# Six-axis collaborative arm for glue dispensing

## Who needs it
Builders of assembly cells want an arm that lays glue beads beside people. They fit it into their own cells, and their fitters repair it on site.

## Goals
- Payload 5 kg, dispensing head included; reach 850 mm.
- Every joint turns ±360° at 180°/s.
- Repeatability ±0.1 mm.
- At most 23 kg, dispensing head included, so that two people can lift it in.
- Foot within a 170 mm circle, cable aside; mounting face at least 30 mm above the table, clear of spilt glue.
- IP54.
- Contact with people limited to ISO/TS 15066.
- Without power the arm stays up, and any joint can be freed by hand.
- Any joint can be changed with hand tools, from few kinds of spares.
- The bead stops when the supply's metering valve shuts.

## What it must fit
- Table: four M8 bolts from below on a 132 mm circle.
- The arm's foot, which some builders bolt straight onto their machines: four M8 bolts on 132 mm and two 8 mm pins, 132 mm apart.
- Tools: ISO 9409-1-50-4-M6, and an 8-pin M8 connector with 0, 12 or 24 V at 0.6 A, two digital inputs, two digital outputs and two analogue inputs.
- Our control box: 48 V, 6 A (12 A for seconds), RS-485, and a 24 V enable line that opens at an emergency stop. About 200 W in a usual program.
- Glue at 6 bar through a 16 mm hose with an M16 × 1.5 fitting; tip opening 4 mm.

## Volume and cost
- 3,000 a year.
- Factory cost up to €6,000 without the control box; price to cell builders about €14,000.

## Maker
We assemble and test in house, and have presses, welding, CNC lathes, mills and grinders. Regular suppliers do sheet metal, forgings, castings, extrusions, plastic and rubber mouldings, springs, heat treatment, coatings and circuit boards.

---

## What 5 kg at full stretch asks of each joint

1. **Load case.** I choose 425 mm from shoulder to elbow and 392.25 mm to wrist 1. The last two steps, 94.65 and 82.3 mm, can add up to √(94.65² + 82.3²) = 125 mm. The longest lever from the shoulder to the tool face is therefore 943 mm, and the payload gives 5 × 9.81 × 0.943 = 46 Nm. The arm's own mass adds about 57 Nm (5.8 kg·m × 9.81, estimated).

| Axis | Needs, holding | Rated / peak |
|---|---|---|
| Base | acceleration only | 116 / 150 Nm |
| Shoulder | about 103 Nm | 116 / 150 Nm |
| Elbow | about 43 Nm | 116 / 150 Nm |
| Wrist 1 | about 7.5 Nm | 14 / 28 Nm |
| Wrist 2 | about 4.5 Nm | 14 / 28 Nm |
| Wrist 3 | only a load off its axis | 14 / 28 Nm |

## Two joints, used three times each

2. **Two module sizes.** One size for all six joints would be simplest to stock. But a large module weighs about 2.5 kg more than a small one, and three of them at the wrist add 2.5 × (0.82 + 0.82 + 0.91) × 9.81 = 63 Nm. The shoulder would then need 166 Nm, above even its peak. Six sizes would need six sets of castings and spares. Two sizes, 116 and 75 mm across, bring 9,000 of each a year, which serves the cost aim.

3. **Strain wave gears, 101:1.** A planetary gear is cheaper, but one arcminute of backlash moves the tool 943 × 0.00029 = 0.27 mm, against 0.1 mm allowed. Size 25 goes into the large joints and size 14 into the small ones. Their built-in crossed rollers carry the link, so no second output bearing is needed if their tilting capacity suffices.

4. **Frameless motors on a hollow shaft.** At about 77% efficiency, the large motor's 1.5 Nm gives 1.5 × 101 × 0.77 = 117 Nm. The small motor could give 23 Nm, so its gear sets the 14 Nm. A joint speed of 180°/s is 3,030 rpm at the motor. The large motor then generates 0.13 / 3 × 317 × √6 = 34 V peak, under the 45 V that the cable leaves at 12 A.

## Staying up without power

5. **A pin and a star instead of a disc brake.** A spring raises a 7 mm pin into the path of a four-armed star on the motor shaft. An 11 mm solenoid on the board pushes it clear, and so does a finger on the rubber push button in the cap above it. Having to take off the cap first would be too slow for someone who is trapped. The push button lies about 2.5 mm below the face of a large cap and 5 mm below that of a small one, in an 18 mm well that a finger enters and a flat surface doesn't. Its 4 mm web stretches by √(4² + 3²) / 4 − 1 = 25% over 3 mm of travel. A friction brake stops anywhere, but needs a larger magnet. The price of the pin is that the motor may turn a quarter turn first: 90° / 101 = 0.89°. At full stretch this lowers the tool by up to 15 mm from the shoulder alone, and by up to 25 mm with elbow and wrist 1. That can pinch a hand under the nozzle, so each large joint needs a second pin, half a step round the star from the first, which nearly halves the drop. Still to be worked out are its solenoid's place among the board's parts, the 12 V supply for two solenoids, and a link by which the cap's one button clears both pins. Whether the rest still pinches too hard, and whether the pins catch the star at full speed, must be tested.

6. **A slip clutch protects the gear.** The star runs between two dry facings: 2 × 0.35 × 145 N × 19.4 mm = 2.0 Nm, which is about 200 Nm at a large joint. A quarter less still holds 116 Nm. A quarter more stays under the gear's momentary 369 Nm.

## Couplings that open from outside

7. **Keyholes in the seam.** Screws from inside would mean stripping a module to change it. Here the heads of ten M4 screws (eight M3 at the wrists) pass through keyholes, a twist seats them, and an open spanner tightens them in a 4 mm gap (3.5 mm at the wrists). At 3.0 Nm each M4 clamps with about 3.0 / (0.2 × 4 mm) = 3.75 kN. Ten hold 10 × 3.75 kN × 0.15 × 50 mm = 281 Nm, above the brake's 200 Nm, or 250 Nm with its clutch a quarter too tight.

8. **Rubber over PTFE.** A rubber ring shuts the spanner gap and presses a PTFE ring on the turning face. Both are endless, so there is no split to leak.

## Castings and tubes

9. **Die-cast housings.** A tee with ribs is slow to mill from solid, and 9,000 a year carry a die. The cast A380 walls start at 3.2 and 2.8 mm and thicken with 1.2° of draft.

10. **Tubes with bonded ends.** The 6061 upper tube is 86 × 3.5 mm. At the bored laps, the 200 Nm of a slipping brake over 16,600 mm³ gives 12 MPa, so stiffness decides: a 60 mm tube with the same wall would bend three times as much. The forearm tube is 75 × 3 mm. A cross pin at each end keeps axes 2, 3 and 4 parallel.

11. **A cored elbow.** Steel cores can't be drawn from a closed quarter turn. The bend is therefore gravity die cast in A356 round a sand core.

## Wires that twist

12. **No slip rings.** Six sets would cost too much. Supply and bus wires, and in all joints but wrist 3 the enable wire, run through a still or slowly turning tube inside each motor shaft, and twist between two ties. The output encoders are absolute over one turn; the control box counts turns.

13. **Contact from motor current.** Six torque sensors would sense better, but the cost aim rules them out.

## Foot and glue head

14. **Foot.** Bolts on 132 mm pass outside the 116 mm barrel, in milled seats, so 149 mm is enough. The second pin has a slot, so the pins' spacing may vary. The riser is 40 mm high.

15. **Valve at the tip.** A valve up at the hose would leave the whole nozzle to drip. A 9 mm ball behind the tip seats on a 6.4 mm circle: 3.6 N / 31.8 mm² = 1.1 bar to open. A 6 mm feed bore leaves little room for air.

## Making
- Die cast, milled, powder coated: housings. The elbow bend is coated the same way.
- Turned and milled 6061, anodised: base plate, flanges, bearing plates, riser.
- 42CrMo4, hardened and ground: motor shafts, brake pins and guides. Blanked C45: stars and pressure plates.
- Moulded: ABS caps, PA6-GF30 wire guides, NBR rings and push buttons.
- Bought: gears, motors, bearings, seals, encoders, solenoids, screws, hose clips. Boards are placed and reflowed by a supplier.

## Assembly and service
1. Bond the stator in; add shaft, rotor and bearings; close with the bearing plate.
2. Fit the gear, output flange, wire tube and slide ring.
3. Fit the brake and set its clutch; add encoder rings and board; test the module.
4. From the riser up, join base plate, modules, arm tubes and tool flange, tying and plugging the wires at each joint.
5. Roll the seam rings, slipped on before coupling, into place; glue the push buttons into the caps; fit gaskets and caps, then the head and hose.
6. Zero and calibrate the arm.

To change a joint, take off the caps, cut the wire ties, unplug the wires and push the contacts out of the plug at the tube. Then take out the alignment screws, roll back the seam rings and undo the couplings.

## Check against the brief
- **Payload:** to be tested. The shoulder needs about 103 of 116 Nm with the load centred on the tool face. Hose and overhanging loads add to this estimate, so it must be redone with weighed parts, and the gear bearings' tilting capacity must be confirmed. The head takes about 1 of the 5 kg.
- **Reach:** met, √(912² + 109²) = 918 mm from the base axis with the tool pointing down, against 850 mm.
- **Speed:** at full load, met only for seconds and by one large joint at a time. Its motor then gives 1.5 × 317 = 476 W, above the box's steady 288 W. Question to the buyer: may the controller slow the large joints when current runs short, or should the box and the arm's supply wires carry more?
- **Travel:** met by each joint on its own; missed in the finished arm. Folded right back, the forearm meets the base joint; the table is in the upper arm's way; and the glue hose runs outside. There are no hard stops, so software limits travel. Question to the buyer: is ±360° enough where arm, table and hose leave room for it?
- **Repeatability, IP54, contact limits, 200 W:** to be tested. Gear friction blurs the contact estimate. At 180°/s the stretched arm's tool moves at 0.943 × 3.14 = 3.0 m/s, too fast for contact under ISO/TS 15066. A lower speed beside people must be worked out, and held by the controller.
- **Mass:** met, 18.4 kg for the arm + 2.3 kg for riser, head and holders = 20.7 of 23 kg, estimated.
- **Foot and height:** met, 149 of 170 mm across, with the cable grommet 77.5 mm from the axis; 40 mm high, with 30 mm needed.
- **Power loss:** missed. From standstill the arm stays up, but only after a drop of up to 25 mm, which can pinch a hand as long as the large joints have one pin each. A moving arm runs on further while its clutches slip; how far must be worked out from its inertia, then tested. Any joint is freed by holding in the push button in its cap, with the arm held too, since it sinks meanwhile. How hard the button must be pressed under load is to be tested.
- **Joint change:** to be tested. Hand tools are enough, but a large housing has less than 2 mm between its seam and its port. The seam ring therefore rolls back only on the other side, and the joint must be turned to reach every screw.
- **Spares:** met, with two module sizes.
- **Interfaces:** met in size, with four M8 on 132 mm under the riser and in the foot, two 8 mm pins 132 mm apart, ISO 9409-1-50-4-M6, an 8-pin M8 connector, an M16 × 1.5 hose thread and a 4 mm tip. The boards' voltages, signals, bus and enable line are to be tested.
- **Bead stop:** to be tested; glue beyond the ball can still drip. The hose also presses glue out until it has relaxed from up to 6 bar to 1.1 bar. How much must be worked out; if the bead runs on, the tip needs a driven valve instead of the ball.
- **Cost:** not costed; suppliers' prices and our own hours must be summed against €6,000 before release. Two module sizes, twisting wires and no torque sensors serve it.
- **Wire life:** the wrist wires twist by 360° each way over about 101 mm; to be tested.

I have yet to draw the large joints' second pins; the model below still lacks them. I won't release the arm until they are in, and both they and the push buttons are tested.

design.py (build123d, millimetres) builds the pieces and their assembly, and ends with product, the parts list, where each made piece names the folder of its shop programs. Its other words: bodies: what moves as one, the first standing still; joins: how the copies of a body hold; joints: a tree, each at 0 in the pose drawn; stops: copies that meet at the end of a range; couples: gears, screws, belts and cables; followers: pushed along until they touch; springs: their two ends; cables: drawn only; order: each copy with the way it comes from, and how far; show: about six seconds of the product at work; stands: false if it is held, hung or bolted down; mounted: what a wall, door or bench holds; yearly: how many are made in a year; spec: the ratings, loads, sizes and flows of such a product; drives: what moves each axis; tools: tool points with their payload; harnesses: wires and cables with their ends, holds and runs, cut to length. Part 1 of 3:

FILE: design.py
"""Six-axis collaborative arm (5 kg, 850 mm) on a riser, with a dispensing nozzle."""
import math
from collections import defaultdict
from functools import cache

from build123d import *


# ---------------------------------------------------------------- axes and pose
SHOULDER_HEIGHT, UPPER_ARM, FOREARM = 89.2, 425, 392.25
UPPER_ARM_OFFSET, WRIST_OFFSET, WRIST_STEP, TOOL_FACE = 135.85, 109.15, 94.65, 82.3
ELBOW_STEP = UPPER_ARM_OFFSET + WRIST_STEP - WRIST_OFFSET
BASE_TURN, UPPER_ARM_LEAN, FOREARM_RISE, WRIST_LEAN, WRIST_TURN, TOOL_TURN = -90, 57, 9.5, 0, 0, 45
TRAVEL = 360  # each way from the controller's zero, at which the arm lies stretched out level
JOINT_ANGLES = {"base": BASE_TURN, "shoulder": UPPER_ARM_LEAN - 90, "elbow": FOREARM_RISE - UPPER_ARM_LEAN - 90,
                "wrist 1": FOREARM_RISE - WRIST_LEAN - 180, "wrist 2": 90 + WRIST_TURN, "wrist 3": 180 - TOOL_TURN}

# ---------------------------------------------------------------- sizes that all joints share
PITCH = {2: 0.4, 3: 0.5, 4: 0.7, 5: 0.8, 6: 1, 8: 1.25}  # ISO 261, coarse
CLEAR = {3: 3.4, 4: 4.5, 5: 5.5, 6: 6.6, 8: 8.5}
SOCKET_HEAD = {3: (5.5, 2.5), 4: (7, 3), 5: (8.5, 4), 6: (10, 5), 8: (13, 6)}  # ISO 4762: head, key
DRILL_POINT = 140
LEAD_IN, SLIP, BOND = 0.4, 0.04, 0.1  # chamfer; play of a spigot and of a bonded seat
BEARING_FIT, BEARING_PLAY = 0.01, 0.02  # interference of a bearing's inner ring, play of its outer ring
STOCK, DRAFT = 0.8, 1.2  # of the die castings
GASKET_T, GASKET_SET, GASKET_W, CAP_GAP = 3, 2, 3, 0.8
RELEASE_UP, RELEASE_WELL, RELEASE_HOLE, RELEASE_RIM, RELEASE_WEB, RELEASE_STEM, RELEASE_GAP = 20.5, 18, 14, 1.2, 0.6, 6, 0.5  # of the caps' push buttons; they sit this far above the board
CAP_WALL, CAP_BEAD_H, CAP_BEAD_W, CAP_FLOOR, CAP_RECESS, CAP_RECESS_DRAFT, CAP_BOSS = 2.2, 3.2, 1.5, 2, 6.8, 3, 10
ALIGN_AT, ALIGN_L, ALIGN_SEAT, ALIGN_SPOT, ALIGN_SLOT = 4, 16, 0.5, 6.5, 3.2
SPIGOT_L, SOCKET_L, TUBE_COLLAR = 6.5, 8, 1.2
SKIRT_NECK, FLAT_RING_STRETCH, RING_SQUEEZE = 0.9, 1, 0.5
GEAR_RECESS, GEAR_PILOT_L, PLATE_PILOT_L, PILOT_WALL = 1, 3, 4, 1.5
TRACK_RELIEF, GENERATOR_STOP = 0.1, 2  # the seal's track lies at the small end of h11, so that the bearing passes clear of it
WAVE_H, WAVE_PRESS = 1.2, 0.15
STAR_GAP, STAR_T, STAR_ARMS = 1, 2, 4
COLLAR_T, FACING_T, PRESSURE_T, PRESSURE_PLAY, CLUTCH_H = 1.2, 0.5, 0.8, 0.2, 0.9  # of the slip clutches
NUT_H, NUT_PITCH, NUT_TRAVEL, NUT_HOLE = 2.4, 0.5, 0.5, 1.5  # of the clutch nuts
SLOT_W, SLOT_PLAY, LUG_H, LUG_SLOT_L = 3, 0.1, 2, 2.5  # across both ends of a motor shaft
PIN_D, PIN_L, PIN_SUNK, PIN_STROKE, PIN_POCKET_D, PIN_POCKET_L, ROD_D, PIN_GUIDE_L = 7, 7, 6.5, 2.5, 4.2, 4, 2, 10
SPRING_D, SPRING_WIRE, SPRING_COILS, SPRING_FREE = 4, 0.3, 5, 8
SOLENOID_D, SOLENOID_H, SOLENOID_NOSE, SOLENOID_PINS, BUTTON_D, BUTTON_H = 11, 12, 4.5, 8.4, 8, 1.5
SHAFT_END, RING_FACE, BOARD_GAP, BOARD_T = 8, 10.5, 14, 1.6  # above the bearing plate
READER, LEADS_NOTCH = (4, 7, 2.9), 9
RING_T, RING_FLOOR, RING_HUB_H, RING_SCREW, RING_SCREW_UP, MOTOR_RING_SCREW_L, OUTPUT_RING_SCREW_L = 1.5, 0.7, 3, 2, 1.2, 3, 2  # of the encoder rings
TUBE_BEARING_W, GUIDE_WALL, GUIDE_RELIEF, GUIDE_GRIP, FINGER_D, FINGER_TIE = 4, 2.2, 0.5, 0.05, 3, 3  # of the wire guides
PEG_ANGLES, PEG_D, PEG_HOLE, PEG_HEAD_D, PEG_HEAD_H = (90, 210, 330), 1.6, 1.7, 2.6, 1
GUIDE_H = TUBE_BEARING_W + GUIDE_RELIEF + GUIDE_WALL
BRIDGES = ((-32, -19), (-18, -33), (27, -26))  # middles of a large board's three transistor pairs
STUD_D, STUD_FOOT, STUD_FOOT_H, STUD_PIN, STUD_PIN_L, STUD_PRESS, HEAT_PAD_T, HEAT_PAD_SET = 15, 9, 4.5, 4, 5, 0.03, 1.5, 1.2
POST_AF, LOWER_POST, LONG_POST, SHORT_POST, TIE_POST = 5, 18, 14, 8, 10
BRAKE_ANGLE, LEADS_ANGLE, MOTOR_READER_ANGLE, OUTPUT_READER_ANGLE = 90, 270, 135, 180
POST_THREAD_L = 8.5
POST_STUD = {LOWER_POST: 10, LONG_POST: 6, SHORT_POST: 6, TIE_POST: 6}
POST_SOCKET = 6
ALIGN_SLOT_L = SPIGOT_L - ALIGN_AT + 2
STAR_CORNER, STAR_PLAY = 1.2, 0.2
BOARD_SCREW_HOLE, BOARD_PIN_HOLE, BOARD_CORNER = 3.2, 1, 1.5
SLOTS, POLES, AIR_GAP = 18, 16, 0.5
ARMATURE_D, ARMATURE_AT, ARMATURE_L = 5, 3, 5.5
ROD_TIP = PIN_L - PIN_SUNK - BOARD_GAP - BOARD_T
CROTCH_RISE, CROTCH_RUN = 0.7, 4
CAP_PADS = ((143, 20, 33), (178, 4, 44))  # raised panel and rib on a small cap's skirt: start angle, span, top


def tan(angle):
    return math.tan(math.radians(angle))


def polar(r, angle, z=0):
    return r * math.cos(math.radians(angle)), r * math.sin(math.radians(angle)), z


def staggered(count):
    """Even angles, half a step off the x axis."""
    return [360 * (k + 0.5) / count for k in range(count)]


class Module:
    """The sizes of one joint module. Its axis is z, with the output below and the cap above; its port looks along +x."""

    def __init__(self, **sizes):
        vars(self).update(sizes)
        self.r = self.d / 2
        self.coupling_angles = [side * self.coupling_step * k for side in (1, -1) for k in range(1, self.coupling_screws // 2 + 1)]
        self.rim_top = self.rim_t - self.out
        self.skirt = self.rim_top + self.washer_t + self.spanner_room
        self.gear_face = self.rim_top - GEAR_RECESS
        self.generator_top = self.gear_face + 2 * self.spline_t + 0.5
        self.gear_back = self.gear_face + self.gear_l
        self.groove_d = self.o_ring + 2 * self.o_cord + 0.5 - self.groove_w
        self.seal_floor = self.gear_back + self.seal_w + 0.5
        self.front_bearing = self.seal_floor + 1
        self.hub_top = self.front_bearing + self.bearing_w
        self.rib_top = self.gear_back + 3 * self.screw + 2.5
        self.stack_top = self.stack_at + self.stack_l
        self.rear_bearing = self.plate_at - self.plate_sunk
        self.plate_top = self.plate_at + self.plate_t + LOWER_POST - BOARD_GAP
        self.star_at = self.plate_top + STAR_GAP
        self.star_top = self.star_at + STAR_T
        self.pressure_at = self.star_top + FACING_T
        self.nut_at = self.pressure_at + PRESSURE_T + CLUTCH_H
        self.thread_at = self.nut_at - NUT_TRAVEL
        self.shaft_start, self.shaft_end = self.gear_face + GENERATOR_STOP, self.plate_top + SHAFT_END
        self.ring_face = self.plate_top + RING_FACE
        self.ring_seat, self.ring_hub, self.board_hole = self.tube_d - 0.6, self.tube_d + 4, self.tube_d + 2
        self.shaft_bearing = self.journal, self.bearing_d, self.bearing_w
        self.tube_bearing = self.tube_journal, self.tube_bearing_d, TUBE_BEARING_W
        self.pegs = [polar((self.tube_bearing_d + GUIDE_WALL) / 2, angle) for angle in PEG_ANGLES]
        self.board_at = self.plate_top + BOARD_GAP
        self.board_top = self.board_at + BOARD_T
        self.spigot_end = -self.out - SPIGOT_L
        self.top = self.seat + self.r * tan(self.slope)
        self.port_face = Location(Plane((self.port, 0, 0), x_dir=(0, 0, 1), z_dir=(1, 0, 0)))
        self.cap_seat = Pos(0, 0, self.seat) * Rot(0, -self.slope, 0)


LARGE = Module(
    name="Large", d=116, out=67.5, port=UPPER_ARM_OFFSET - 67.5, seat=37, slope=21, blend=34,
    crown=68.5, dome=4.5, lean=3.5, taper=2.5, corner_w=12, corner_h=(17, 2), post_r=49.5,
    posts={40: LONG_POST, 140: SHORT_POST, 220: SHORT_POST, 320: LONG_POST},
    slide_h=2.6, band_d=114,
    wall=3.2, web=4.2, sleeve_d=88, rib_w=8, port_rib_w=6.8,
    screw=4, coupling_d=100, coupling_screws=10, coupling_step=30, twist=12, pilot=90, rim_d=112, rim_t=3,
    hex_af=7, hex_h=2.8, washer_d=9, washer_t=0.8, coupling_l=12, spanner_room=4,
    gear_size=25, gear_d=110, gear_l=34, gear_pilot=85, outer_d=102, outer_screws=12, inner_d=77, inner_screws=16,
    outer_l=30, inner_l=20, outer_ring_l=22, race_d=88, spline_t=10, teeth_d=64, hat_t=3.3,
    o_ring=90, o_cord=2, groove_w=6, groove_h=1.55,
    journal=35, shaft_d=38, shaft_bore=29, bearing="6807", bearing_d=47, bearing_w=7, seal_d=42, seal_w=4, generator_bore=33,
    wave_t=0.4, preload=60, clutch_waves=4, clutch_t=0.5, clutch=145, facing_d=42, nut_d=43,
    stator_d=82, stator_bore=52, stack_at=-13.5, stack_l=26, coil_h=4.5,
    plate_at=19.5, plate_t=4, plate_sunk=1.5, plate_d=106, plate_hub=84, brake_r=33, pin_guide_d=13, star_d=48, star_arm=7, tie_r=37.5, studs=BRIDGES,
    tube_d=27, tube_bore=23, tube_bearing_name="6705", tube_journal=25, tube_bearing_d=32, bundle=5.6, finger_h=6,
    output_ring=38, motor_ring=49, board_d=107, notch_at=40, port_notch=28, leads_notch=16,
    rated=116, peak=150, motor="0.13 Nm/A, 1.5 Nm rated, 3.2 Nm peak", leads=(16, 11.5, 40),  # leads: gauge, amps, length
    port_tail=26, tube_tail=39,  # tails: from plug to tie
    grams=dict(flexspline=130, outer=445, inner=425, spline=170, generator=175, stator=750, rotor=180, bearing=14, tube_bearing=3.5, seal=5, motor_ring=27, output_ring=9))

SMALL = Module(
    name="Small", d=75, out=47.5, port=WRIST_STEP - 47.5, seat=24, slope=22, blend=21,
    crown=58, dome=2, lean=0, taper=1.3, corner_w=9, corner_h=(10, 7), post_r=29,
    posts={60: LONG_POST, 180: LONG_POST, 300: LONG_POST},
    slide_h=2.3, band_d=72.8,
    wall=2.8, web=4, sleeve_d=56, rib_w=6.5, port_rib_w=6.2,
    screw=3, coupling_d=61, coupling_screws=8, coupling_step=36, twist=14, pilot=53, rim_d=70.6, rim_t=2.5,
    hex_af=5.5, hex_h=2, washer_d=7, washer_t=0.5, coupling_l=8, spanner_room=3.5,
    gear_size=14, gear_d=70, gear_l=23.5, gear_pilot=50, outer_d=64, outer_screws=8, inner_d=44, inner_screws=8,
    outer_l=20, inner_l=16, outer_ring_l=14, race_d=53, spline_t=6, teeth_d=36, hat_t=2.4,
    o_ring=54, o_cord=1.5, groove_w=2, groove_h=1.15,
    journal=17, shaft_d=20, shaft_bore=14, bearing="6803", bearing_d=26, bearing_w=5, seal_d=23, seal_w=3, generator_bore=16,
    wave_t=0.2, preload=25, clutch_waves=3, clutch_t=0.3, clutch=43, facing_d=22, nut_d=26,
    stator_d=50, stator_bore=30, stack_at=-9, stack_l=13, coil_h=3,
    plate_at=9, plate_t=2.5, plate_sunk=1, plate_d=66, plate_hub=51, brake_r=19, pin_guide_d=9.5, star_d=26, star_arm=5, tie_r=21.5, studs=(),
    tube_d=13, tube_bore=10, tube_bearing_name="6701", tube_journal=12, tube_bearing_d=18, bundle=3.4, finger_h=11,
    output_ring=24, motor_ring=32, board_d=66, notch_at=23, port_notch=22, leads_notch=11,
    rated=14, peak=28, motor="0.125 Nm/A, 0.3 Nm rated, 0.8 Nm peak", leads=(22, 2.4, 50),
    port_tail=42, tube_tail=27,
    grams=dict(flexspline=47, outer=134, inner=124, spline=40, generator=36, stator=150, rotor=32, bearing=4, tube_bearing=1.5, seal=2, motor_ring=15, output_ring=5))
RATIO, JOINT_SPEED = 101, 180  # the gears pass about 77% of the motor's torque; the small gear, not its motor, sets the wrists' rating

# ---------------------------------------------------------------- links
BASE_D, BASE_BOLTS_D, BASE_PIN, BASE_PIN_L = 149, 132, 8, 7
BASE_SLOT_L = 10  # the second pin stands in a slot that points at the first, and only clocks the base
BASE_H = SHOULDER_HEIGHT - LARGE.out
BASE_RIM, BASE_SHOULDER, BASE_SEAT, BASE_SCALLOP_D, BASE_FLOOR, BASE_VENT = 13.5, 17.5, 9, 44, 2.5, 4
CABLE_D, CABLE_AT, CABLE_SHOWN, BUSH_D, BUSH_L, BUSH_SQUEEZE = 7.5, 7.5, 200, 9.5, 18, 0.4
BASE_LEDGE, BASE_WELL, LEDGE_THREAD_L, EARTH_ANGLE, EARTH_RING_T = 9.2, 56, 6.5, 110, 0.8
GRIP_L, GRIP_W, GRIP_T, GRIP_SCREWS_Y = 23, 7, 2.5, 8
UPPER_TUBE_D, UPPER_TUBE_WALL, FLANGE_T, FLANGE_COLLAR_D, FLANGE_COLLAR_H, FLANGE_BLEND = 86, 3.5, 4, 90, 3, 1.2
FOREARM_TUBE_D, FOREARM_TUBE_WALL = 75, 3
SLEEVE_L, SLEEVE_WALL, LAP_CUT = 22, 3.5, 0.6  # the bonded laps inside both tubes, and what is bored out of the drawn tube for them
LAP_PIN, LAP_PIN_L, LAP_PIN_AT = 4, 6, 7  # a cross pin clocks each lap, so that axes 2, 3 and 4 are parallel
UPPER_TUBE_L = UPPER_ARM - 2 * (LARGE.port + FLANGE_T + FLANGE_COLLAR_H)
BEND_FACE, BEND_END, BEND_END_D, BEND_DROP, BEND_RUN, BEND_EDGE = ELBOW_STEP - LARGE.out, 63, 77, 47, 60, 0.4
BEND_WALL, BEND_RING = 4.5, 13.5
RING_GROOVE, RING_LAND = 4, 1
FOREARM_TUBE_L = FOREARM - BEND_END - SMALL.port - SMALL.rim_t - RING_GROOVE - RING_LAND
TOOL_L = TOOL_FACE - SMALL.out
TOOL_SPIGOT, TOOL_SPIGOT_L, TOOL_RECESS, TOOL_RECESS_L, TOOL_BOLTS_D, TOOL_THREAD_L, TOOL_PIN = 63, 6.5, 31.5, 6, 50, 8, 6  # ISO 9409-1-50-4-M6
TOOL_FLAT, TOOL_FLAT_H, CONNECTOR_AT, CONNECTOR_D, CONNECTOR_OUT = 35, 13, 15.5, 8, 7  # IEC 61076-2-104, M8 x 1
TOOL_ROOM, TOOL_BOARD_D, TOOL_SPACER, TOOL_SCREWS_R, TOOL_BOARD_THREAD_L = 23, 50, 3, 20, 6.5
BASE_PINS = BASE_PIN_HOLE, BASE_PIN_SLOT = (0, BASE_BOLTS_D / 2), (0, -BASE_BOLTS_D / 2)
LEDGE_R = (LARGE.pilot + BASE_WELL) / 4
GRIP_SCREWS, EARTH_SCREW = [(-LEDGE_R, GRIP_SCREWS_Y), (-LEDGE_R, -GRIP_SCREWS_Y)], polar(LEDGE_R, EARTH_ANGLE)[:2]
SCALLOP_AT = LARGE.r + 0.7 + BASE_SCALLOP_D / 2
UPPER_TUBE_BORE, FOREARM_TUBE_BORE = UPPER_TUBE_D - 2 * UPPER_TUBE_WALL, FOREARM_TUBE_D - 2 * FOREARM_TUBE_WALL
UPPER_LAP, FOREARM_LAP = UPPER_TUBE_BORE + LAP_CUT, FOREARM_TUBE_BORE + LAP_CUT
BEND_BORE = FOREARM_TUBE_BORE - 2 * BEND_WALL
BEND_MOUTH = LARGE.pilot - 4
FLANGE_PIN_AT, BEND_PIN_AT, RING_PIN_AT = (shoulder + LAP_PIN_AT for shoulder in (FLANGE_T + FLANGE_COLLAR_H, BEND_END, SMALL.rim_t + RING_GROOVE + RING_LAND))
RING_BORE, RING_NECK, RING_WEB = 36, 52, 4
MOUNT_W, MOUNT_H, MOUNT_AT = 12.5, 4, BEND_END + SLEEVE_L / 2
FOREARM_GASKET = (SMALL.coupling_d + SMALL.washer_d + 0.4, SMALL.d + 0.3, SMALL.rim_t - RING_SQUEEZE, SMALL.rim_t + RING_GROOVE + RING_SQUEEZE)
TOOL_PIN_ANGLE = 180
CONNECTOR_IN, CONNECTOR_COLLAR = 6, 1.5
TOOL_BOARD_SCREWS = [(0, TOOL_SCREWS_R), (0, -TOOL_SCREWS_R)]
TOOL_TIE_AT, TOOL_TIE_HOLE = 3.5, 2.8
ARM_AMPS, WRIST_AMPS, TOOL_AMPS, WRIST_FUSE, TOOL_FUSE = 6, 1.4, 0.4, 3, 1  # at 48 V; a wrist at rated torque and full speed, with its losses
TOOL_TIE_HOLES = [(TOOL_TIE_AT, 3), (TOOL_TIE_AT, -3)]
TOOL_SIGNALS = {"AI2": "white", "AI3": "brown", "DI1": "green", "DI0": "yellow", "+24V": "grey", "DO1": "pink", "DO0": "blue", "GND": "red"}  # pins 1 to 8 of the M8 connector

# ---------------------------------------------------------------- riser, nozzle head and hose holders
RISER_H, RISER_BORE, RISER_THREAD_L = 40, 110, 18
BLOCK_L, BLOCK_W, BLOCK_UP, BLOCK_DOWN, NOZZLE_AT = 66, 64, 30, 62, 43
BLOCK_SPIGOT_L, BLOCK_GRIP, PASSAGE_D, PORT_D, PORT_PITCH, PORT_L = 3, 33.5, 8, 16, 1.5, 12
NOZZLE_D, NOZZLE_L, NOZZLE_CONE, NOZZLE_TIP, NOZZLE_ORIFICE = 38, 137, 43, 12, 4
HOSE_D, FITTING_AF, FITTING_H = 16, 24, 24
SIDE_SCREW, SIDE_SCREW_L, SIDE_SCREW_AT = 4, 6, (-55, BLOCK_W / 2, 12.5)
BAND_W, BAND_T, TRUNNION_D, TRUNNION_Y, TRUNNION_UP = 18, 0.8, 11, 15, 8.5
BAND_LEAVES, BUCKLE_AT, BUCKLE_D, BUCKLE_W = 50, 178, 5, 12  # angles round the tube; the hook on which the band's doubled end is set
SADDLE_H, SADDLE_W, SADDLE_TOP, SADDLE_STEM, SADDLE_VEE, CLIP_SCREWS_Y = 20, 46, 5, 14, 6, 17.5
CLIP_H, CLIP_BASE, CLIP_SEAT, CLIP_MOUTH, CLIP_TIP = 28, 5, 7, 29, 9
UPPER_HOLDERS, UPPER_HOLDER_TILT, FOREARM_HOLDERS, FOREARM_HOLDER_TILT = (148, 312), 42, (104, 307), 38
TIE_AT, TIE_W, TIE_T, HOSE_TIE_W, CLIP_BRIDGE = 204, 7.6, 1.3, 4.8, 2
FERRITE_L, FERRITE_W, FERRITES_AT, CABLE_FALL = 36, 28, (42, 88), 10
RISER_PIN_L = 10
BLOCK_SCREWS = [(0, TOOL_BOLTS_D / 2), (0, -TOOL_BOLTS_D / 2)]
PORT_THREAD_L = PORT_L + 2.5
BLOCK_PIN = polar(TOOL_BOLTS_D / 2, TOOL_TURN)[:2]
NOZZLE_THREAD, NOZZLE_RELIEF, NOZZLE_SPIGOT_L, NOZZLE_SEAT = 36, 33.8, 17, 18
CHAMBER_D, CHAMBER_TOP, CHAMBER_END, NOZZLE_BORE, NOZZLE_BORE_L = 31, -4, 83, 25, 88  # the dry room round the feed tube
FEED_D, FEED_BORE, FEED_SEAT, FEED_SEAT_L, FEED_FLOAT = 14, 6, 12, 9, 0.5
FEED_RING, FEED_CORD, FEED_GROOVE_D, FEED_GROOVE_W, FEED_GROOVE_AT = 9.5, 1.5, 9.6, 2, 3
BALL_D, BALL_SEAT, BALL_LIFT = 9, 0.5, 2
VALVE_SPRING_D, VALVE_WIRE, VALVE_COILS, VALVE_FREE, VALVE_FITTED = 7, 0.6, 6, 17, 12  # 3.6 N: the ball lifts at 1.1 bar
FEED_TOP, FEED_END = FEED_FLOAT - BLOCK_DOWN - CHAMBER_TOP - FEED_SEAT_L, NOZZLE_BORE_L + FEED_SEAT_L
FEED_GROOVES = FEED_TOP + FEED_GROOVE_AT, FEED_END - FEED_GROOVE_AT - FEED_GROOVE_W
BALL_AT = FEED_END - BALL_SEAT - FEED_BORE / 2 + BALL_D / math.sqrt(2)
VALVE_SPRING_AT = BALL_AT + math.sqrt(BALL_D ** 2 - (VALVE_SPRING_D - 2 * VALVE_WIRE) ** 2) / 2
VALVE_FLOOR = VALVE_SPRING_AT + VALVE_FITTED + VALVE_SPRING_D / 2 / tan(DRILL_POINT / 2)
POCKET_AT, POCKET_H, POCKET_CORNER, POCKETS = 12.5, 19, 8, ((52, -6), (38, 12))  # each pocket's width and floor
CLAMP_SEAT = TRUNNION_Y + 3


# ================================================================ sketches and tools
def corners(profile):
    """The (radius, z) points of a closed profile of (diameter, z) or (diameter, z, chamfer)."""
    points, result = [Vector(p[0] / 2, p[1]) for p in profile], []
    for k, point in enumerate(points):
        if len(profile[k]) > 2:
            result += [point + (other - point).normalized() * profile[k][2] for other in (points[k - 1], points[(k + 1) % len(points)])]
        else:
            result.append(point)
    return [(p.X, p.Y) for p in result]


def section(profile):
    """The half section of a turned piece."""
    with BuildSketch(Plane.XZ) as sketch:
        Polygon(*corners(profile), align=None)
    return sketch.sketch


def cast_section(profile):
    """The half section of a core, from (radius, z) or (radius, z, fillet)."""
    with BuildSketch(Plane.XZ) as sketch:
        Polygon(*[p[:2] for p in profile], align=None)
        for r, z, radius in (p for p in profile if len(p) > 2):
            fillet(sketch.vertices().sort_by_distance((r, z, 0))[0], radius)
    return sketch.sketch


def ring_profile(bore, d, z0, z1, chamfer=None):
    edge = (chamfer,) if chamfer else ()
    return [(bore, z0, *edge), (d, z0, *edge), (d, z1, *edge), (bore, z1, *edge)]


def turned(profile):
    with BuildPart() as piece:
        revolve(section(profile), Axis.Z)
    return piece.part


def thread_depth(d):
    return 2 * d + 1.5


def drill_tip(d):
    return d / 2 / tan(DRILL_POINT / 2)


def core_depth(d, depth, pitch=None):
    """To the point of the tapping drill."""
    pitch = pitch or PITCH[d]
    return depth + 1.7 * pitch + drill_tip(d - pitch)


@cache
def tapped_hole(d, depth=None, pitch=None):
    """A blind thread from z = 0 down, with its drilled run-out."""
    depth, core = depth or thread_depth(d), d - (pitch or PITCH[d])
    tip = core_depth(d, depth, pitch)
    return turned([(0, 1), (d, 1), (d, -depth), (core, -depth), (core, drill_tip(core) - tip), (0, -tip)])


@cache
def reamed_hole(d, depth):
    core = d - 0.2
    return turned([(0, 1), (d, 1), (d, -depth), (core, -depth), (core, -depth - 0.6), (0, -depth - 0.6 - drill_tip(core))])


def socket_holes(j, face, outside=None):
    """The threads of a coupling's fixed side: the coupling screws in its face, the alignment screw in its wall."""
    seat, outside = j.r - ALIGN_SEAT, outside or j.r + ALIGN_SEAT
    across = turned([(0, j.pilot / 2 - 1), (3, j.pilot / 2 - 1), (3, seat), (ALIGN_SPOT, seat), (ALIGN_SPOT, outside), (0, outside)])
    holes = [Pos(polar(j.coupling_d / 2, angle)) * tapped_hole(j.screw) for angle in j.coupling_angles]
    return [face * hole for hole in (*holes, Pos(0, 0, -ALIGN_AT) * Rot(0, 90, 0) * across)]


def lap_pin_place(d, z):
    """On the -x side of a tube, looking in from its outside."""
    return Pos(-d / 2, 0, z) * Rot(0, 90, 0)


def lap_pin_hole(d, z):
    return lap_pin_place(d, z) * turned(ring_profile(0, LAP_PIN, -1, 2 * LAP_PIN_L))


def keyhole_d(j):
    return j.washer_d + 0.4


def keyholes(j, z):
    """The coupling screws' heads pass the round ends; a twist brings them over the slots."""
    with BuildSketch(Plane.XY.offset(z)) as sketch:
        for angle in j.coupling_angles:
            SlotArc(Edge.make_circle(j.coupling_d / 2, start_angle=angle, end_angle=angle + j.twist), CLEAR[j.screw])
            with Locations(polar(j.coupling_d / 2, angle + j.twist)):
                Circle(keyhole_d(j) / 2)
    return sketch.sketch


def align_slot_end(j):
    return j.r - ALIGN_SEAT - ALIGN_L


def align_slot(j, z):
    """The slot in a spigot that takes the alignment screw's tip."""
    with BuildSketch(Plane.XY.offset(z)) as sketch:
        with Locations(((align_slot_end(j) + j.r) / 2, 0)):
            SlotCenterToCenter(j.r - align_slot_end(j), ALIGN_SLOT)
    return sketch.sketch


def skin(*spans):
    """A smooth body through rings. A ring is (its (x, z) on one side, on the other, its width); a span runs from its first ring to its last, drawn toward those between."""
    weights = [1, 1 / 3, 1 / 3, 1]

    def half(ring, side):
        (x0, z0), (x1, z1), width = ring
        return [(x0, 0, z0), (x0, side * width, z0), (x1, side * width, z1), (x1, 0, z1)]

    faces = [Face.make_bezier_surface([half(ring, side) for ring in span], [weights] * len(span)) for span in spans for side in (1, -1)]
    faces += [Face(Wire([Edge.make_bezier(*half(ring, side), weights=weights) for side in (1, -1)])) for ring in (spans[0][0], spans[-1][-1])]
    return Solid(Shell(faces)).fix()


# ================================================================ joint housing
@cache
def tee(j):
    """Barrel and port, overlong. The blend is tight in the crotches and fades out toward the flanks."""
    r, b = j.r, j.blend
    with BuildPart() as barrel:
        Cylinder(r, 2 * j.d, rotation=(0, 0, 180))
        with BuildSketch(Plane.XZ):
            Polygon((0, -b), (2 * r, b - 2 * (r + CROTCH_RISE)), (2 * r, 2 * (r + CROTCH_RISE) - b), (0, b), align=None)
        extrude(amount=j.d, both=True, mode=Mode.SUBTRACT)
    with BuildPart() as port:
        Cylinder(r, 2 * j.d, rotation=(0, 90, 0))
        with BuildSketch(Plane.XZ):
            Polygon((b, 0), *[(4 * (r + CROTCH_RUN) - 3 * b, side * 4 * r) for side in (-1, 1)], align=None)
        extrude(amount=j.d, both=True, mode=Mode.INTERSECT)
    faces = [f for f in barrel.faces() + port.faces() if f.geom_type == GeomType.CYLINDER or f.center().length > j.d - 1]
    for y in (r, -r):
        flank = [Edge.make_line((0, y, -b), (0, y, b))]
        for up in (1, -1):
            rows = [[(r, v, up * (r + CROTCH_RISE)), (r, v, up * r), (r + CROTCH_RUN, v, up * r)] for v in (0, y)]
            rows.append([(0, y, up * b), (0, y, 0), (b, y, 0)])
            faces.append(Face.make_bezier_surface(rows, [[weight] * 3 for weight in (1, math.sqrt(0.5), 1)]))
            flank.append(Edge.make_bezier(*rows[2]))
        faces.append(Face(Wire(flank)))
    return Solid(Shell(faces)).fix()


def room_r(j, z):
    """The radius of the barrel's drafted inside."""
    return j.r - j.wall - (j.top - z) * tan(DRAFT)


def rib(plane, inner, outer, width, height, draft=DRAFT):
    """A drafted rib with round ends, whose top lies on the plane along its x."""
    with BuildPart() as piece:
        with BuildSketch(plane.offset(-height)):
            with Locations(((inner + outer) / 2, 0)):
                SlotOverall(outer - inner + 2 * height * tan(draft), width + 2 * height * tan(draft))
        extrude(amount=height, taper=draft)
    return piece.part


@cache
def motor_core(j):
    """The room behind the web: round the motor sleeve, inside it, and the front bearing's seat."""
    floor, sleeve_top, shoulder, top, t = j.gear_back + j.web, j.plate_at + STOCK, j.stack_at + STOCK, j.top + 5, tan(DRAFT)
    sleeve, bore, hub, seat, land = j.sleeve_d / 2, j.stator_d / 2 - STOCK, j.bearing_d / 2 + 3.5, j.bearing_d / 2 - STOCK, j.seal_d / 2 - 1 - STOCK
    with BuildPart() as core:
        revolve(cast_section([
            (0, top), (room_r(j, top), top), (room_r(j, floor), floor, 1), (sleeve + (sleeve_top - floor) * t, floor, 1.5), (sleeve, sleeve_top),
            (bore + 0.2, sleeve_top), (bore + 0.2 - (sleeve_top - shoulder) * t, shoulder), (bore - 0.8, shoulder), (bore - 1.1, floor, 1.5),
            (hub + 0.5, floor, 1.5), (hub, j.hub_top, 1), (seat + 0.2, j.hub_top), (seat - 0.2, j.front_bearing + STOCK),
            (land, j.front_bearing + STOCK), (land - 0.2, j.seal_floor - STOCK), (0, j.seal_floor - STOCK)]), Axis.Z)
        for angles, z, inner, width in ((staggered(j.outer_screws), j.rib_top, (j.outer_d - j.rib_w) / 2 - 3, j.rib_w), (j.posts, sleeve_top, sleeve - 2.5, 6)):
            add([rib(Plane(Pos(0, 0, z) * Rot(0, 0, angle)), inner, j.r + width, width, z - floor + 1) for angle in angles], mode=Mode.SUBTRACT)
    return core.part


@cache
def gear_core(j):
    mouth, floor, seal = j.skirt - STOCK - 1, j.gear_back - STOCK, j.seal_d / 2 - STOCK
    r = j.gear_d / 2 - 0.3
    with BuildPart() as core:
        revolve(cast_section([(0, mouth), (r, mouth), (r - (floor - mouth) * tan(DRAFT), floor, 1), (seal + 0.2, floor),
                              (seal - 0.2, j.seal_floor - STOCK), (0, j.seal_floor - STOCK)]), Axis.Z)
        if j is LARGE:  # pockets in the roots of the posts' ribs
            with Locations(*[polar(j.sleeve_d / 2 - 1, (angle + corner) / 2, floor) for angle, corner in zip(j.posts, staggered(4))]):
                Cone(1.8, 1.4, 11, align=(Align.CENTER, Align.CENTER, Align.MIN))
    return core.part


@cache
def port_core(j):
    """The port's room between the ribs of its screws. It stops on the gear's wall and on the motor core."""
    length, r = j.port + STOCK + 1, j.r - j.wall - 0.3
    with BuildPart() as core:
        with Locations(Plane.YZ):
            Cone(r - length * tan(DRAFT), r, length, align=(Align.CENTER, Align.CENTER, Align.MIN))
        add([rib(Plane(j.port_face * Pos(0, 0, 2) * Rot(0, 0, angle)), j.pilot / 2 - STOCK, j.r + j.rib_w, j.port_rib_w, j.port) for angle in (0, *j.coupling_angles)],
            mode=Mode.SUBTRACT)
        ledge, top = j.rib_top + 1, j.top + 5
        revolve(cast_section([(0, -j.out), (j.r, -j.out), (j.r, j.gear_back), (j.r - 2, j.gear_back + 2), (j.r - 2, ledge - 2), (room_r(j, ledge), ledge), (room_r(j, top), top), (0, top)]), Axis.Z, mode=Mode.SUBTRACT)
    return core.part


def housing(j):
    c = LEAD_IN
    with BuildPart() as piece:
        add(tee(j))
        split(bisect_by=Plane(j.cap_seat), keep=Keep.BOTTOM)
        split(bisect_by=Plane.XY.offset(j.skirt), keep=Keep.TOP)
        split(bisect_by=Plane(j.port_face), keep=Keep.BOTTOM)
        for core in (motor_core(j), gear_core(j), port_core(j)):
            add(core, mode=Mode.SUBTRACT)
        # Seats of gear, O-ring, shaft seal, front bearing, stator and bearing plate
        revolve(section([
            (0, j.skirt), (j.gear_d + 2 * c, j.skirt), (j.gear_d, j.skirt + c), (j.gear_d, j.gear_back),
            (j.groove_d + j.groove_w, j.gear_back), (j.groove_d + j.groove_w, j.gear_back + j.groove_h),
            (j.groove_d - j.groove_w, j.gear_back + j.groove_h), (j.groove_d - j.groove_w, j.gear_back),
            (j.seal_d, j.gear_back, c), (j.seal_d, j.seal_floor), (j.seal_d - 2, j.seal_floor), (j.seal_d - 2, j.front_bearing),
            (j.bearing_d + BEARING_PLAY, j.front_bearing), (j.bearing_d + BEARING_PLAY, j.hub_top - c), (j.bearing_d + 4 * c, j.hub_top + c), (j.bearing_d + 4 * c, j.stack_at),
            (j.stator_d, j.stack_at), (j.stator_d, j.plate_at, c), (j.plate_d + 0.6, j.plate_at), (j.plate_d + 0.6, j.plate_at + 1), (0, j.plate_at + 1)]),
            Axis.Z, mode=Mode.SUBTRACT)
        revolve(section(ring_profile(j.band_d, j.d + 2, j.skirt - 1, j.skirt + SKIRT_NECK)), Axis.Z, mode=Mode.SUBTRACT)  # the flat ring's seat
        add(j.port_face * turned([(0, c), (j.pilot + 4 * c, c), (j.pilot, -c), (j.pilot, -SOCKET_L), (0, -SOCKET_L)]), mode=Mode.SUBTRACT)
        add(socket_holes(j, j.port_face), mode=Mode.SUBTRACT)
        add([Pos(polar(j.outer_d / 2, angle, j.gear_back)) * Rot(180, 0, 0) * tapped_hole(j.screw) for angle in staggered(j.outer_screws)], mode=Mode.SUBTRACT)
        add([Pos(polar(j.post_r, angle, j.plate_at)) * tapped_hole(3, POST_THREAD_L) for angle in j.posts], mode=Mode.SUBTRACT)
    return piece.part


def make_large_housing():
    return housing(LARGE)


def make_small_housing():
    return housing(SMALL)


# ================================================================ cap
def cap_rim(j, r, up):
    """A ring parallel to the cap's sloping seat."""
    z = j.seat + CAP_GAP / math.cos(math.radians(j.slope)) + up
    return (-r, z - r * tan(j.slope)), (r, z + r * tan(j.slope)), 2 * r


def cap_spans(j, foot, wall):
    """Skirt, rounded corner and shallow dome, from the ring at the foot up."""
    def ring(r, z, drop=0):
        return (-r, z - r * tan(j.lean) - drop * j.corner_h[0]), (r, z + r * tan(j.lean) - drop * j.corner_h[1]), 2 * r

    edge, flat, crown = j.r - j.taper - wall, j.r - j.taper - j.corner_w, j.crown - wall
    drop, flare = 1 - wall / j.corner_w, j.taper / 3
    waist, knee = ring(edge + 1.5 * flare, crown - j.dome, 1.5 * drop), ring(edge + flare, crown - j.dome, drop)
    brow = ring(flat, crown - j.dome * flat / (2 * edge - flat))
    return [foot, waist, knee], [knee, ring(edge, crown - j.dome), brow], [brow, ring(flat / 2, crown), ring(2, crown)]


def cap_screw_seats(j):
    return [polar(j.post_r, angle, j.board_top + post + CAP_FLOOR) for angle, post in j.posts.items()]


def release_place(j):
    """The push button's seat, over the solenoid's own button."""
    return Pos(polar(j.brake_r, BRAKE_ANGLE, j.board_top + RELEASE_UP))


def release_well(j, wall=0):
    """The push button's well in the cap; with a wall, the boss round it."""
    d, rise = RELEASE_WELL + 2 * wall, 16
    return release_place(j) * turned([(0, -wall), (d, -wall), (d + 2 * rise * tan(CAP_RECESS_DRAFT), rise - wall), (0, rise - wall)])


@cache
def cap_outside(j):
    bead, foot = cap_rim(j, j.r + CAP_BEAD_W - 0.1, CAP_BEAD_H - 1), cap_rim(j, j.r, CAP_BEAD_H)
    with BuildPart() as pads:
        for start, span, top in CAP_PADS:
            revolve(cast_section([(j.r - 2, 0), (j.r + 0.75, 0), (j.r + 0.75 - top * tan(1.4), top), (j.r - 2, top + 1)]).rotate(Axis.Z, start), Axis.Z, span)
        split(bisect_by=Plane(j.cap_seat).offset(2), keep=Keep.TOP)
    with BuildPart() as body:
        add(skin([cap_rim(j, j.r + CAP_BEAD_W, 0), bead], [bead, cap_rim(j, j.r + CAP_BEAD_W - 0.15, CAP_BEAD_H - 0.1), foot], *cap_spans(j, foot, 0)))
        if j is SMALL:
            add(pads.part)
        for angle, (_, _, seat) in zip(j.posts, cap_screw_seats(j)):  # the screws sit in notches that are open toward the rim
            floor = Plane(Pos(0, 0, seat) * Rot(0, 0, angle) * Rot(180, 0, 0))
            add(rib(floor, j.post_r - CAP_RECESS / 2, j.r + CAP_BOSS, CAP_RECESS, 16, CAP_RECESS_DRAFT), mode=Mode.SUBTRACT)
        add(release_well(j), mode=Mode.SUBTRACT)
    return body.part


@cache
def cap_inside(j):
    with BuildPart() as room:
        add(skin(*cap_spans(j, cap_rim(j, j.r - CAP_WALL + 0.1, -1), CAP_WALL)))
        for angle, post in j.posts.items():
            under = Plane(Pos(0, 0, j.board_top + post) * Rot(0, 0, angle) * Rot(180, 0, 0))
            add(rib(under, j.post_r - CAP_BOSS / 2, j.r + CAP_BOSS, CAP_BOSS, 20), mode=Mode.SUBTRACT)
        add(release_well(j, CAP_WALL), mode=Mode.SUBTRACT)
        add(release_place(j) * turned(ring_profile(0, RELEASE_HOLE, -CAP_WALL - 1, 1)))  # the push button's hole
        add(skin([cap_rim(j, j.r + 0.6, -0.5), cap_rim(j, j.r + 0.5, (GASKET_SET - CAP_GAP) / math.cos(math.radians(j.slope)))]))  # the gasket's rebate
        with Locations(*cap_screw_seats(j)):
            Cone(CLEAR[3] / 2 + 0.1, CLEAR[3] / 2, CAP_FLOOR + 0.5, align=(Align.CENTER, Align.CENTER, Align.MAX))
    return room.part


def cap(j):
    with BuildPart() as piece:
        add(cap_outside(j))
        add(cap_inside(j), mode=Mode.SUBTRACT)
    return piece.part


def make_large_cap():
    return cap(LARGE)


def make_small_cap():
    return cap(SMALL)


def cap_button_profile():
    """Its rim is glued into the cap's well. A thin web lets its stem down onto the solenoid's button, and seals."""
    tip, rim = SOLENOID_H + 0.5 + BUTTON_H + PIN_STROKE + RELEASE_GAP - RELEASE_UP, RELEASE_WELL - 0.2
    return [(0, tip), (RELEASE_STEM, tip), (RELEASE_STEM, 0), (rim, 0), (rim, RELEASE_RIM), (RELEASE_HOLE, RELEASE_RIM), (RELEASE_HOLE, RELEASE_WEB), (0, RELEASE_WEB)]


def make_cap_button():
    return turned(cap_button_profile())


def gasket_axes(j, inset):
    return j.r / math.cos(math.radians(j.slope)) - inset, j.r - inset


def cap_gasket(j):
    with BuildPart() as piece:
        with BuildSketch():
            Ellipse(*gasket_axes(j, 0))
            Ellipse(*gasket_axes(j, GASKET_W), mode=Mode.SUBTRACT)
        extrude(amount=GASKET_T)
    return piece.part


def make_large_cap_gasket():
    return cap_gasket(LARGE)


def make_small_cap_gasket():
    return cap_gasket(SMALL)


# ================================================================ output side of a joint
def output_flange_profile(j):
    c, floor, collar, top = LEAD_IN, j.gear_face - j.seal_w - 0.5, j.gear_pilot + 2 * PILOT_WALL, j.gear_face + GEAR_PILOT_L
    return [(j.tube_d + 0.5, j.spigot_end, c), (j.pilot - SLIP, j.spigot_end, c), (j.pilot - SLIP, -j.out), (j.rim_d, -j.out, 0.2), (j.rim_d, j.rim_top, 0.2),
            (collar, j.rim_top), (collar, top, 0.2), (j.gear_pilot + 0.02, top, 0.3), (j.gear_pilot + 0.02, j.gear_face),
            (j.seal_d, j.gear_face, c), (j.seal_d, floor), (j.tube_d + 0.5, floor)]


def counterbore_d(d):
    return SOCKET_HEAD[d][0] + 0.5


def output_flange(j):
    with BuildPart() as piece:
        revolve(section(output_flange_profile(j)), Axis.Z)
        extrude(keyholes(j, -j.out), j.rim_t, mode=Mode.SUBTRACT)
        extrude(align_slot(j, j.spigot_end), ALIGN_SLOT_L, mode=Mode.SUBTRACT)
        with Locations(*[Pos(polar(j.inner_d / 2, angle, j.spigot_end)) * Rot(180, 0, 0) for angle in staggered(j.inner_screws)]):
            CounterBoreHole(CLEAR[j.screw] / 2, counterbore_d(j.screw) / 2, j.screw)
    return piece.part


def make_large_output_flange():
    return output_flange(LARGE)


def make_small_output_flange():
    return output_flange(SMALL)


def wire_tube_profile(j):
    seat, start, ring = j.tube_d + 0.5 - SLIP, j.spigot_end - TUBE_COLLAR, j.ring_face - RING_T
    floor, journal, end = j.gear_face - j.seal_w - 0.5, j.tube_journal - BEARING_FIT, j.board_top + TUBE_BEARING_W
    return [(j.tube_bore, start, 1), (j.tube_d + 3, start, 0.2), (j.tube_d + 3, j.spigot_end), (seat, j.spigot_end), (seat, floor - 0.7), (j.tube_d, floor),
            (j.tube_d, ring), (j.ring_seat, ring), (j.ring_seat, j.board_at), (journal, j.board_at + 1), (journal, end, 0.3), (j.tube_bore, end, 0.2)]


def make_large_wire_tube():
    return turned(wire_tube_profile(LARGE))


def make_small_wire_tube():
    return turned(wire_tube_profile(SMALL))


def guide_pocket(j, stock=0):
    """The seat of the tube's bearing, relieved over its inner ring."""
    seat, relief, roof = j.tube_bearing_d - GUIDE_GRIP, j.tube_bearing_d - 2.5, GUIDE_H - GUIDE_WALL
    return turned([(0, 0), (seat + 2 * LEAD_IN, 0), (seat - stock, LEAD_IN + stock / 2), (seat - stock, TUBE_BEARING_W), (relief, TUBE_BEARING_W), (relief - 2 * GUIDE_RELIEF, roof), (0, roof)])


def finger_at(j):
    return (j.bundle + FINGER_D) / 2


def wire_guide(j, staked=True):
    """On the board, it carries the wire tube's free end and covers its turning rim. The wires are tied to its finger, on the axis."""
    r, mouth, roof = j.tube_bearing_d / 2 + GUIDE_WALL, j.tube_bore / 2 - 0.5, GUIDE_H - GUIDE_WALL
    head, head_h = (PEG_HEAD_D, PEG_HEAD_H) if staked else (PEG_D, PEG_HEAD_H * (PEG_HEAD_D / PEG_D) ** 2)
    with BuildPart() as piece:
        revolve(cast_section([(mouth, 0), (r, 0), (r - GUIDE_H * tan(DRAFT), GUIDE_H, 2), (mouth + GUIDE_H * tan(DRAFT), GUIDE_H, 1.5)]), Axis.Z)
        add(rib(Plane.XY.offset(GUIDE_H), j.bundle / 2 - 0.2, mouth + FINGER_D, FINGER_D + 0.4, GUIDE_H - roof))
        with Locations((finger_at(j), 0, GUIDE_H)):
            Cone(FINGER_D / 2, FINGER_D / 2 - j.finger_h * tan(DRAFT), j.finger_h, align=(Align.CENTER, Align.CENTER, Align.MIN))
        fillet(piece.edges().sort_by(Axis.Z)[-1], 0.8)
        add(guide_pocket(j), mode=Mode.SUBTRACT)
        with Locations(*j.pegs):
            add(turned([(0, 0), (PEG_D, 0), (PEG_D, -BOARD_T), *[(head, -BOARD_T)] * staked, (head, -BOARD_T - head_h), (0, -BOARD_T - head_h)]))
    return piece.part


def make_large_wire_guide():
    return wire_guide(LARGE)


def make_small_wire_guide():
    return wire_guide(SMALL)


def slide_ring_profile(j):
    """Endless, so that it seals all round. Its lip ends level with the coupling screws' washers, and the spanner passes over it."""
    bore, lip, top = j.rim_d + 0.1, j.slide_h - j.out, j.rim_top + j.washer_t
    return [(bore, -j.out), (j.d, -j.out), (j.d, lip), (j.band_d, lip), (j.band_d, top), (bore, top, 0.3)]


def make_large_slide_ring():
    return turned(slide_ring_profile(LARGE))


def make_small_slide_ring():
    return turned(slide_ring_profile(SMALL))

def flat_ring_sizes(j):
    """Drawn as moulded. Stretched onto the skirt's neck and the slide ring's lip, it shuts the spanner's gap and presses the slide ring on the next link's face."""
    return j.band_d - FLAT_RING_STRETCH, j.d + 0.3, j.slide_h - j.out, j.skirt + SKIRT_NECK + RING_SQUEEZE


def make_large_flat_ring():
    return turned(ring_profile(*flat_ring_sizes(LARGE)))


def make_small_flat_ring():
    return turned(ring_profile(*flat_ring_sizes(SMALL)))


# ================================================================ motor shaft, bearing plate and brake
def shaft_steps(j):
    """The shaft steps up from the wave generator's seat to the seal's track, and again to the bearings' journals."""
    return j.generator_bore - SLIP, j.journal - TRACK_RELIEF, j.journal + BEARING_FIT


def motor_shaft_profile(j):
    start, end = j.shaft_start, j.shaft_end
    hub, track, seat = shaft_steps(j)
    return [(j.shaft_bore, start, 0.2), (hub, start, 0.3), (hub, j.generator_top + 0.5), (track, j.generator_top + 3), (track, j.seal_floor), (seat, j.seal_floor + 0.5),
            (seat, j.hub_top), (j.shaft_d, j.hub_top), (j.shaft_d, j.stack_at - 2),
            (j.shaft_d + 3, j.stack_at - 2), (j.shaft_d + 3, j.stack_at), (j.shaft_d - SLIP, j.stack_at), (j.shaft_d - SLIP, j.rear_bearing, 0.3), (seat, j.rear_bearing),
            (seat, j.thread_at - NUT_PITCH), (j.journal, j.thread_at), (j.journal, end, LEAD_IN), (j.shaft_bore, end, 0.2)]


def motor_shaft(j):
    """The slot across its front end takes the wave generator's lugs; the one across its threaded end, the pressure plate's tabs."""
    with BuildPart() as piece:
        revolve(section(motor_shaft_profile(j)), Axis.Z)
        for floor, end in ((j.shaft_start + LUG_SLOT_L, j.shaft_start), (j.star_top, j.shaft_end)):
            with BuildSketch(Plane.XY.offset(floor)):
                Rectangle(SLOT_W, j.d)
            extrude(amount=end - floor, mode=Mode.SUBTRACT)
    return piece.part


def make_large_motor_shaft():
    return motor_shaft(LARGE)


def make_small_motor_shaft():
    return motor_shaft(SMALL)


def bearing_plate_profile(j):
    floor, flange, seat = j.rear_bearing + j.bearing_w + WAVE_H, j.plate_at + j.plate_t, j.bearing_d + BEARING_PLAY
    pilot, recess, end = j.stator_d - BEARING_PLAY, j.stator_d - 2 * PILOT_WALL, j.plate_at - PLATE_PILOT_L  # the pilot reaches down round the coils
    return [(seat, j.rear_bearing, LEAD_IN), (recess, j.rear_bearing), (recess, end, 0.2), (pilot, end, 0.3), (pilot, j.plate_at), (j.plate_d, j.plate_at, 0.3), (j.plate_d, flange, 0.3),
            (j.plate_hub, flange), (j.plate_hub, j.plate_top, 0.3), (j.facing_d + 1, j.plate_top), (j.facing_d + 1, floor), (seat, floor)]


def plate_flat(j):
    return j.plate_hub / 2 + 1


def leads_r(j):
    return j.stator_d / 2 - 4


def bearing_plate(j):
    with BuildPart() as piece:
        revolve(section(bearing_plate_profile(j)), Axis.Z)
        with BuildSketch(Plane.XY.offset(j.plate_at - PLATE_PILOT_L)):
            with Locations((plate_flat(j), 0)):  # way of the wires to the port
                Rectangle(j.d, j.d, align=(Align.MIN, Align.CENTER))
            with Locations(Rot(0, 0, LEADS_ANGLE) * Pos(leads_r(j) + j.r / 2, 0)):  # way of the motor leads
                SlotCenterToCenter(j.r, LEADS_NOTCH)
            with Locations(*[polar(j.post_r, angle) for angle in j.posts]):
                Circle(CLEAR[3] / 2)
        extrude(amount=j.plate_top, mode=Mode.SUBTRACT)
        with Locations(polar(j.brake_r, BRAKE_ANGLE, j.plate_top)):
            Hole(j.pin_guide_d / 2, PIN_SUNK)
        with Locations((j.tie_r, 0, j.plate_top)):  # the tie post's thread
            Hole(3 / 2)
        for at in j.studs:
            add(Pos(*at, j.plate_top) * reamed_hole(STUD_PIN, STUD_PIN_L + 0.5), mode=Mode.SUBTRACT)
    return piece.part


def make_large_bearing_plate():
    return bearing_plate(LARGE)


def make_small_bearing_plate():
    return bearing_plate(SMALL)


def heat_stud_profile():
    """It leads a transistor pair's heat into the bearing plate; its foot clears the brake star."""
    pin, top = STUD_PIN + STUD_PRESS, BOARD_GAP - HEAT_PAD_SET
    return [(0, -STUD_PIN_L), (pin, -STUD_PIN_L, LEAD_IN), (pin, 0), (STUD_FOOT, 0), (STUD_FOOT, STUD_FOOT_H), (STUD_D, top - STUD_FOOT_H), (STUD_D, top), (0, top)]


def make_heat_stud():
    return turned(heat_stud_profile())


def brake_collar_profile(j):
    foot, bore, face = j.rear_bearing + j.bearing_w, j.journal + 0.05, j.star_at - FACING_T
    return [(bore, foot, 0.3), (j.journal + 2.8, foot), (j.journal + 2.8, face - COLLAR_T - 0.2), (j.facing_d, face - COLLAR_T), (j.facing_d, face), (bore, face)]


def make_large_brake_collar():
    return turned(brake_collar_profile(LARGE))


def make_small_brake_collar():
    return turned(brake_collar_profile(SMALL))


def star_outline(j):
    """The arms clear the solenoid's rod and meet the pin."""
    tip, half = j.brake_r - ROD_D / 2 - 0.6, j.star_arm / 2
    root = j.star_d / 2
    arm = [(root, -root * tan(15) - half), (root + 1, -half), (tip, -half), (tip, half), (root + 1, half), (root, root * tan(15) + half)]
    return [tuple(Vector(p).rotate(Axis.Z, angle))[:2] for angle in staggered(STAR_ARMS) for p in arm]


def brake_star(j):
    with BuildPart() as piece:
        with BuildSketch() as sketch:
            Polygon(*star_outline(j), align=None)
            fillet(sketch.vertices(), STAR_CORNER)
            Circle((j.journal + STAR_PLAY) / 2, mode=Mode.SUBTRACT)
        extrude(amount=STAR_T)
    return piece.part


def make_large_brake_star():
    return brake_star(LARGE)


def make_small_brake_star():
    return brake_star(SMALL)


def pressure_hole(j):
    """The radius of the pressure plate's bore, and half the width and the reach of its tabs."""
    return (j.journal + PRESSURE_PLAY) / 2, (SLOT_W - PRESSURE_PLAY) / 2, j.shaft_bore / 2


def pressure_plate(j):
    """Its tabs turn it with the shaft, so that both facings carry torque and none of it reaches spring or nut."""
    r, half, tip = pressure_hole(j)
    with BuildPart() as piece:
        with BuildSketch():
            Circle(j.facing_d / 2)
            Circle(r, mode=Mode.SUBTRACT)
            with PolarLocations(tip, 2, 90):
                Rectangle(r - tip + 1, 2 * half, align=(Align.MIN, Align.CENTER))
        extrude(amount=PRESSURE_T)
    return piece.part


def make_large_pressure_plate():
    return pressure_plate(LARGE)


def make_small_pressure_plate():
    return pressure_plate(SMALL)


def clutch_nut_profile(j, bore):
    rim = j.nut_d - SLIP
    return [(bore, 0), (rim, 0), (rim, NUT_H, 0.3), (bore, NUT_H)]


def clutch_nut_holes(j):
    return [polar((j.journal + j.nut_d) / 4, angle, NUT_H) for angle in (45, 225)]


def clutch_nut(j):
    """A pin spanner turns it until the star slips at its torque; thread locker then wicks in. Its rim centres the motor's encoder ring."""
    with BuildPart() as piece:
        revolve(section(clutch_nut_profile(j, j.journal)), Axis.Z)
        with Locations(*clutch_nut_holes(j)):
            Hole(NUT_HOLE / 2)
    return piece.part


def make_large_clutch_nut():
    return clutch_nut(LARGE)


def make_small_clutch_nut():
    return clutch_nut(SMALL)


def brake_guide_profile(j):
    d = j.pin_guide_d - BOND
    return [(PIN_D, 0), (d, 0, 0.3), (d, PIN_GUIDE_L, 0.1), (PIN_D, PIN_GUIDE_L, 0.3)]


def brake_guide(j):
    """A hardened sleeve, open toward the star. Its wall backs the raised pin where the star strikes, so the pin cannot cock."""
    with BuildPart() as piece:
        revolve(section(brake_guide_profile(j)), Axis.Z)
        with Locations((0, -ROD_D / 2, PIN_SUNK)):
            Box(2 * j.pin_guide_d, j.pin_guide_d, PIN_GUIDE_L, align=(Align.CENTER, Align.MAX, Align.MIN), mode=Mode.SUBTRACT)
    return piece.part


def make_large_brake_guide():
    return brake_guide(LARGE)


def make_small_brake_guide():
    return brake_guide(SMALL)


def brake_pin_profile():
    d = PIN_D - 0.06
    return [(PIN_POCKET_D, 0), (d, 0, 0.3), (d, PIN_L, 0.3), (0, PIN_L), (0, PIN_POCKET_L), (PIN_POCKET_D, PIN_POCKET_L)]


def make_brake_pin():
    return turned(brake_pin_profile())


def make_brake_spring():
    return turned(ring_profile(SPRING_D - 2 * SPRING_WIRE, SPRING_D, 0, PIN_POCKET_L))


# ================================================================ boards
def solenoid_place(j):
    return Pos(polar(j.brake_r, BRAKE_ANGLE))


def reader_places(j):
    """Over the track of the motor's ring, and of the output's."""
    return [Rot(0, 0, angle) * Pos(d / 2 - 1, 0) for angle, d in ((MOTOR_READER_ANGLE, j.motor_ring), (OUTPUT_READER_ANGLE, j.output_ring))]


def board_outline(j):
    with BuildSketch() as sketch:
        Circle(j.board_d / 2)
        for angle, width in ((0, j.port_notch), (LEADS_ANGLE, j.leads_notch)):
            with Locations(Rot(0, 0, angle) * Pos(j.notch_at, 0)):
                Rectangle(j.d, width, align=(Align.MIN, Align.CENTER), mode=Mode.SUBTRACT)
        fillet(sketch.vertices(), BOARD_CORNER)
        Circle(j.board_hole / 2, mode=Mode.SUBTRACT)
    return sketch.sketch


def drive_board(j):
    with BuildPart() as piece:
        extrude(board_outline(j), BOARD_T)
        with Locations(*[polar(j.post_r, angle) for angle in j.posts]):
            Hole(BOARD_SCREW_HOLE / 2)
        with Locations(*j.pegs):
            Hole(PEG_HOLE / 2)
        with Locations(solenoid_place(j)):
            Hole(SOLENOID_NOSE / 2 + 0.05)
            with GridLocations(SOLENOID_PINS, 0, 2, 1):
                Hole(BOARD_PIN_HOLE / 2)
    return piece.part


def make_large_drive_board():
    return drive_board(LARGE)


def make_small_drive_board():
    return drive_board(SMALL)


def make_tool_board():
    with BuildPart() as piece:
        with BuildSketch():
            Circle(TOOL_BOARD_D / 2)
            with Locations(*TOOL_BOARD_SCREWS):
                Circle(BOARD_SCREW_HOLE / 2, mode=Mode.SUBTRACT)
            with Locations(*TOOL_TIE_HOLES):
                Circle(TOOL_TIE_HOLE / 2, mode=Mode.SUBTRACT)
        extrude(amount=BOARD_T)
    return piece.part


# ================================================================ base, tubes, elbow and tool flange
def base_plate_profile():
    return [(0, 0), (BASE_D, 0, 0.5), (BASE_D, BASE_RIM, 0.5), (LARGE.d, BASE_SHOULDER, 0.5), (LARGE.d, BASE_H, 0.3),
            (LARGE.pilot, BASE_H, LEAD_IN), (LARGE.pilot, BASE_LEDGE), (BASE_WELL, BASE_LEDGE), (BASE_WELL, BASE_FLOOR), (0, BASE_FLOOR)]
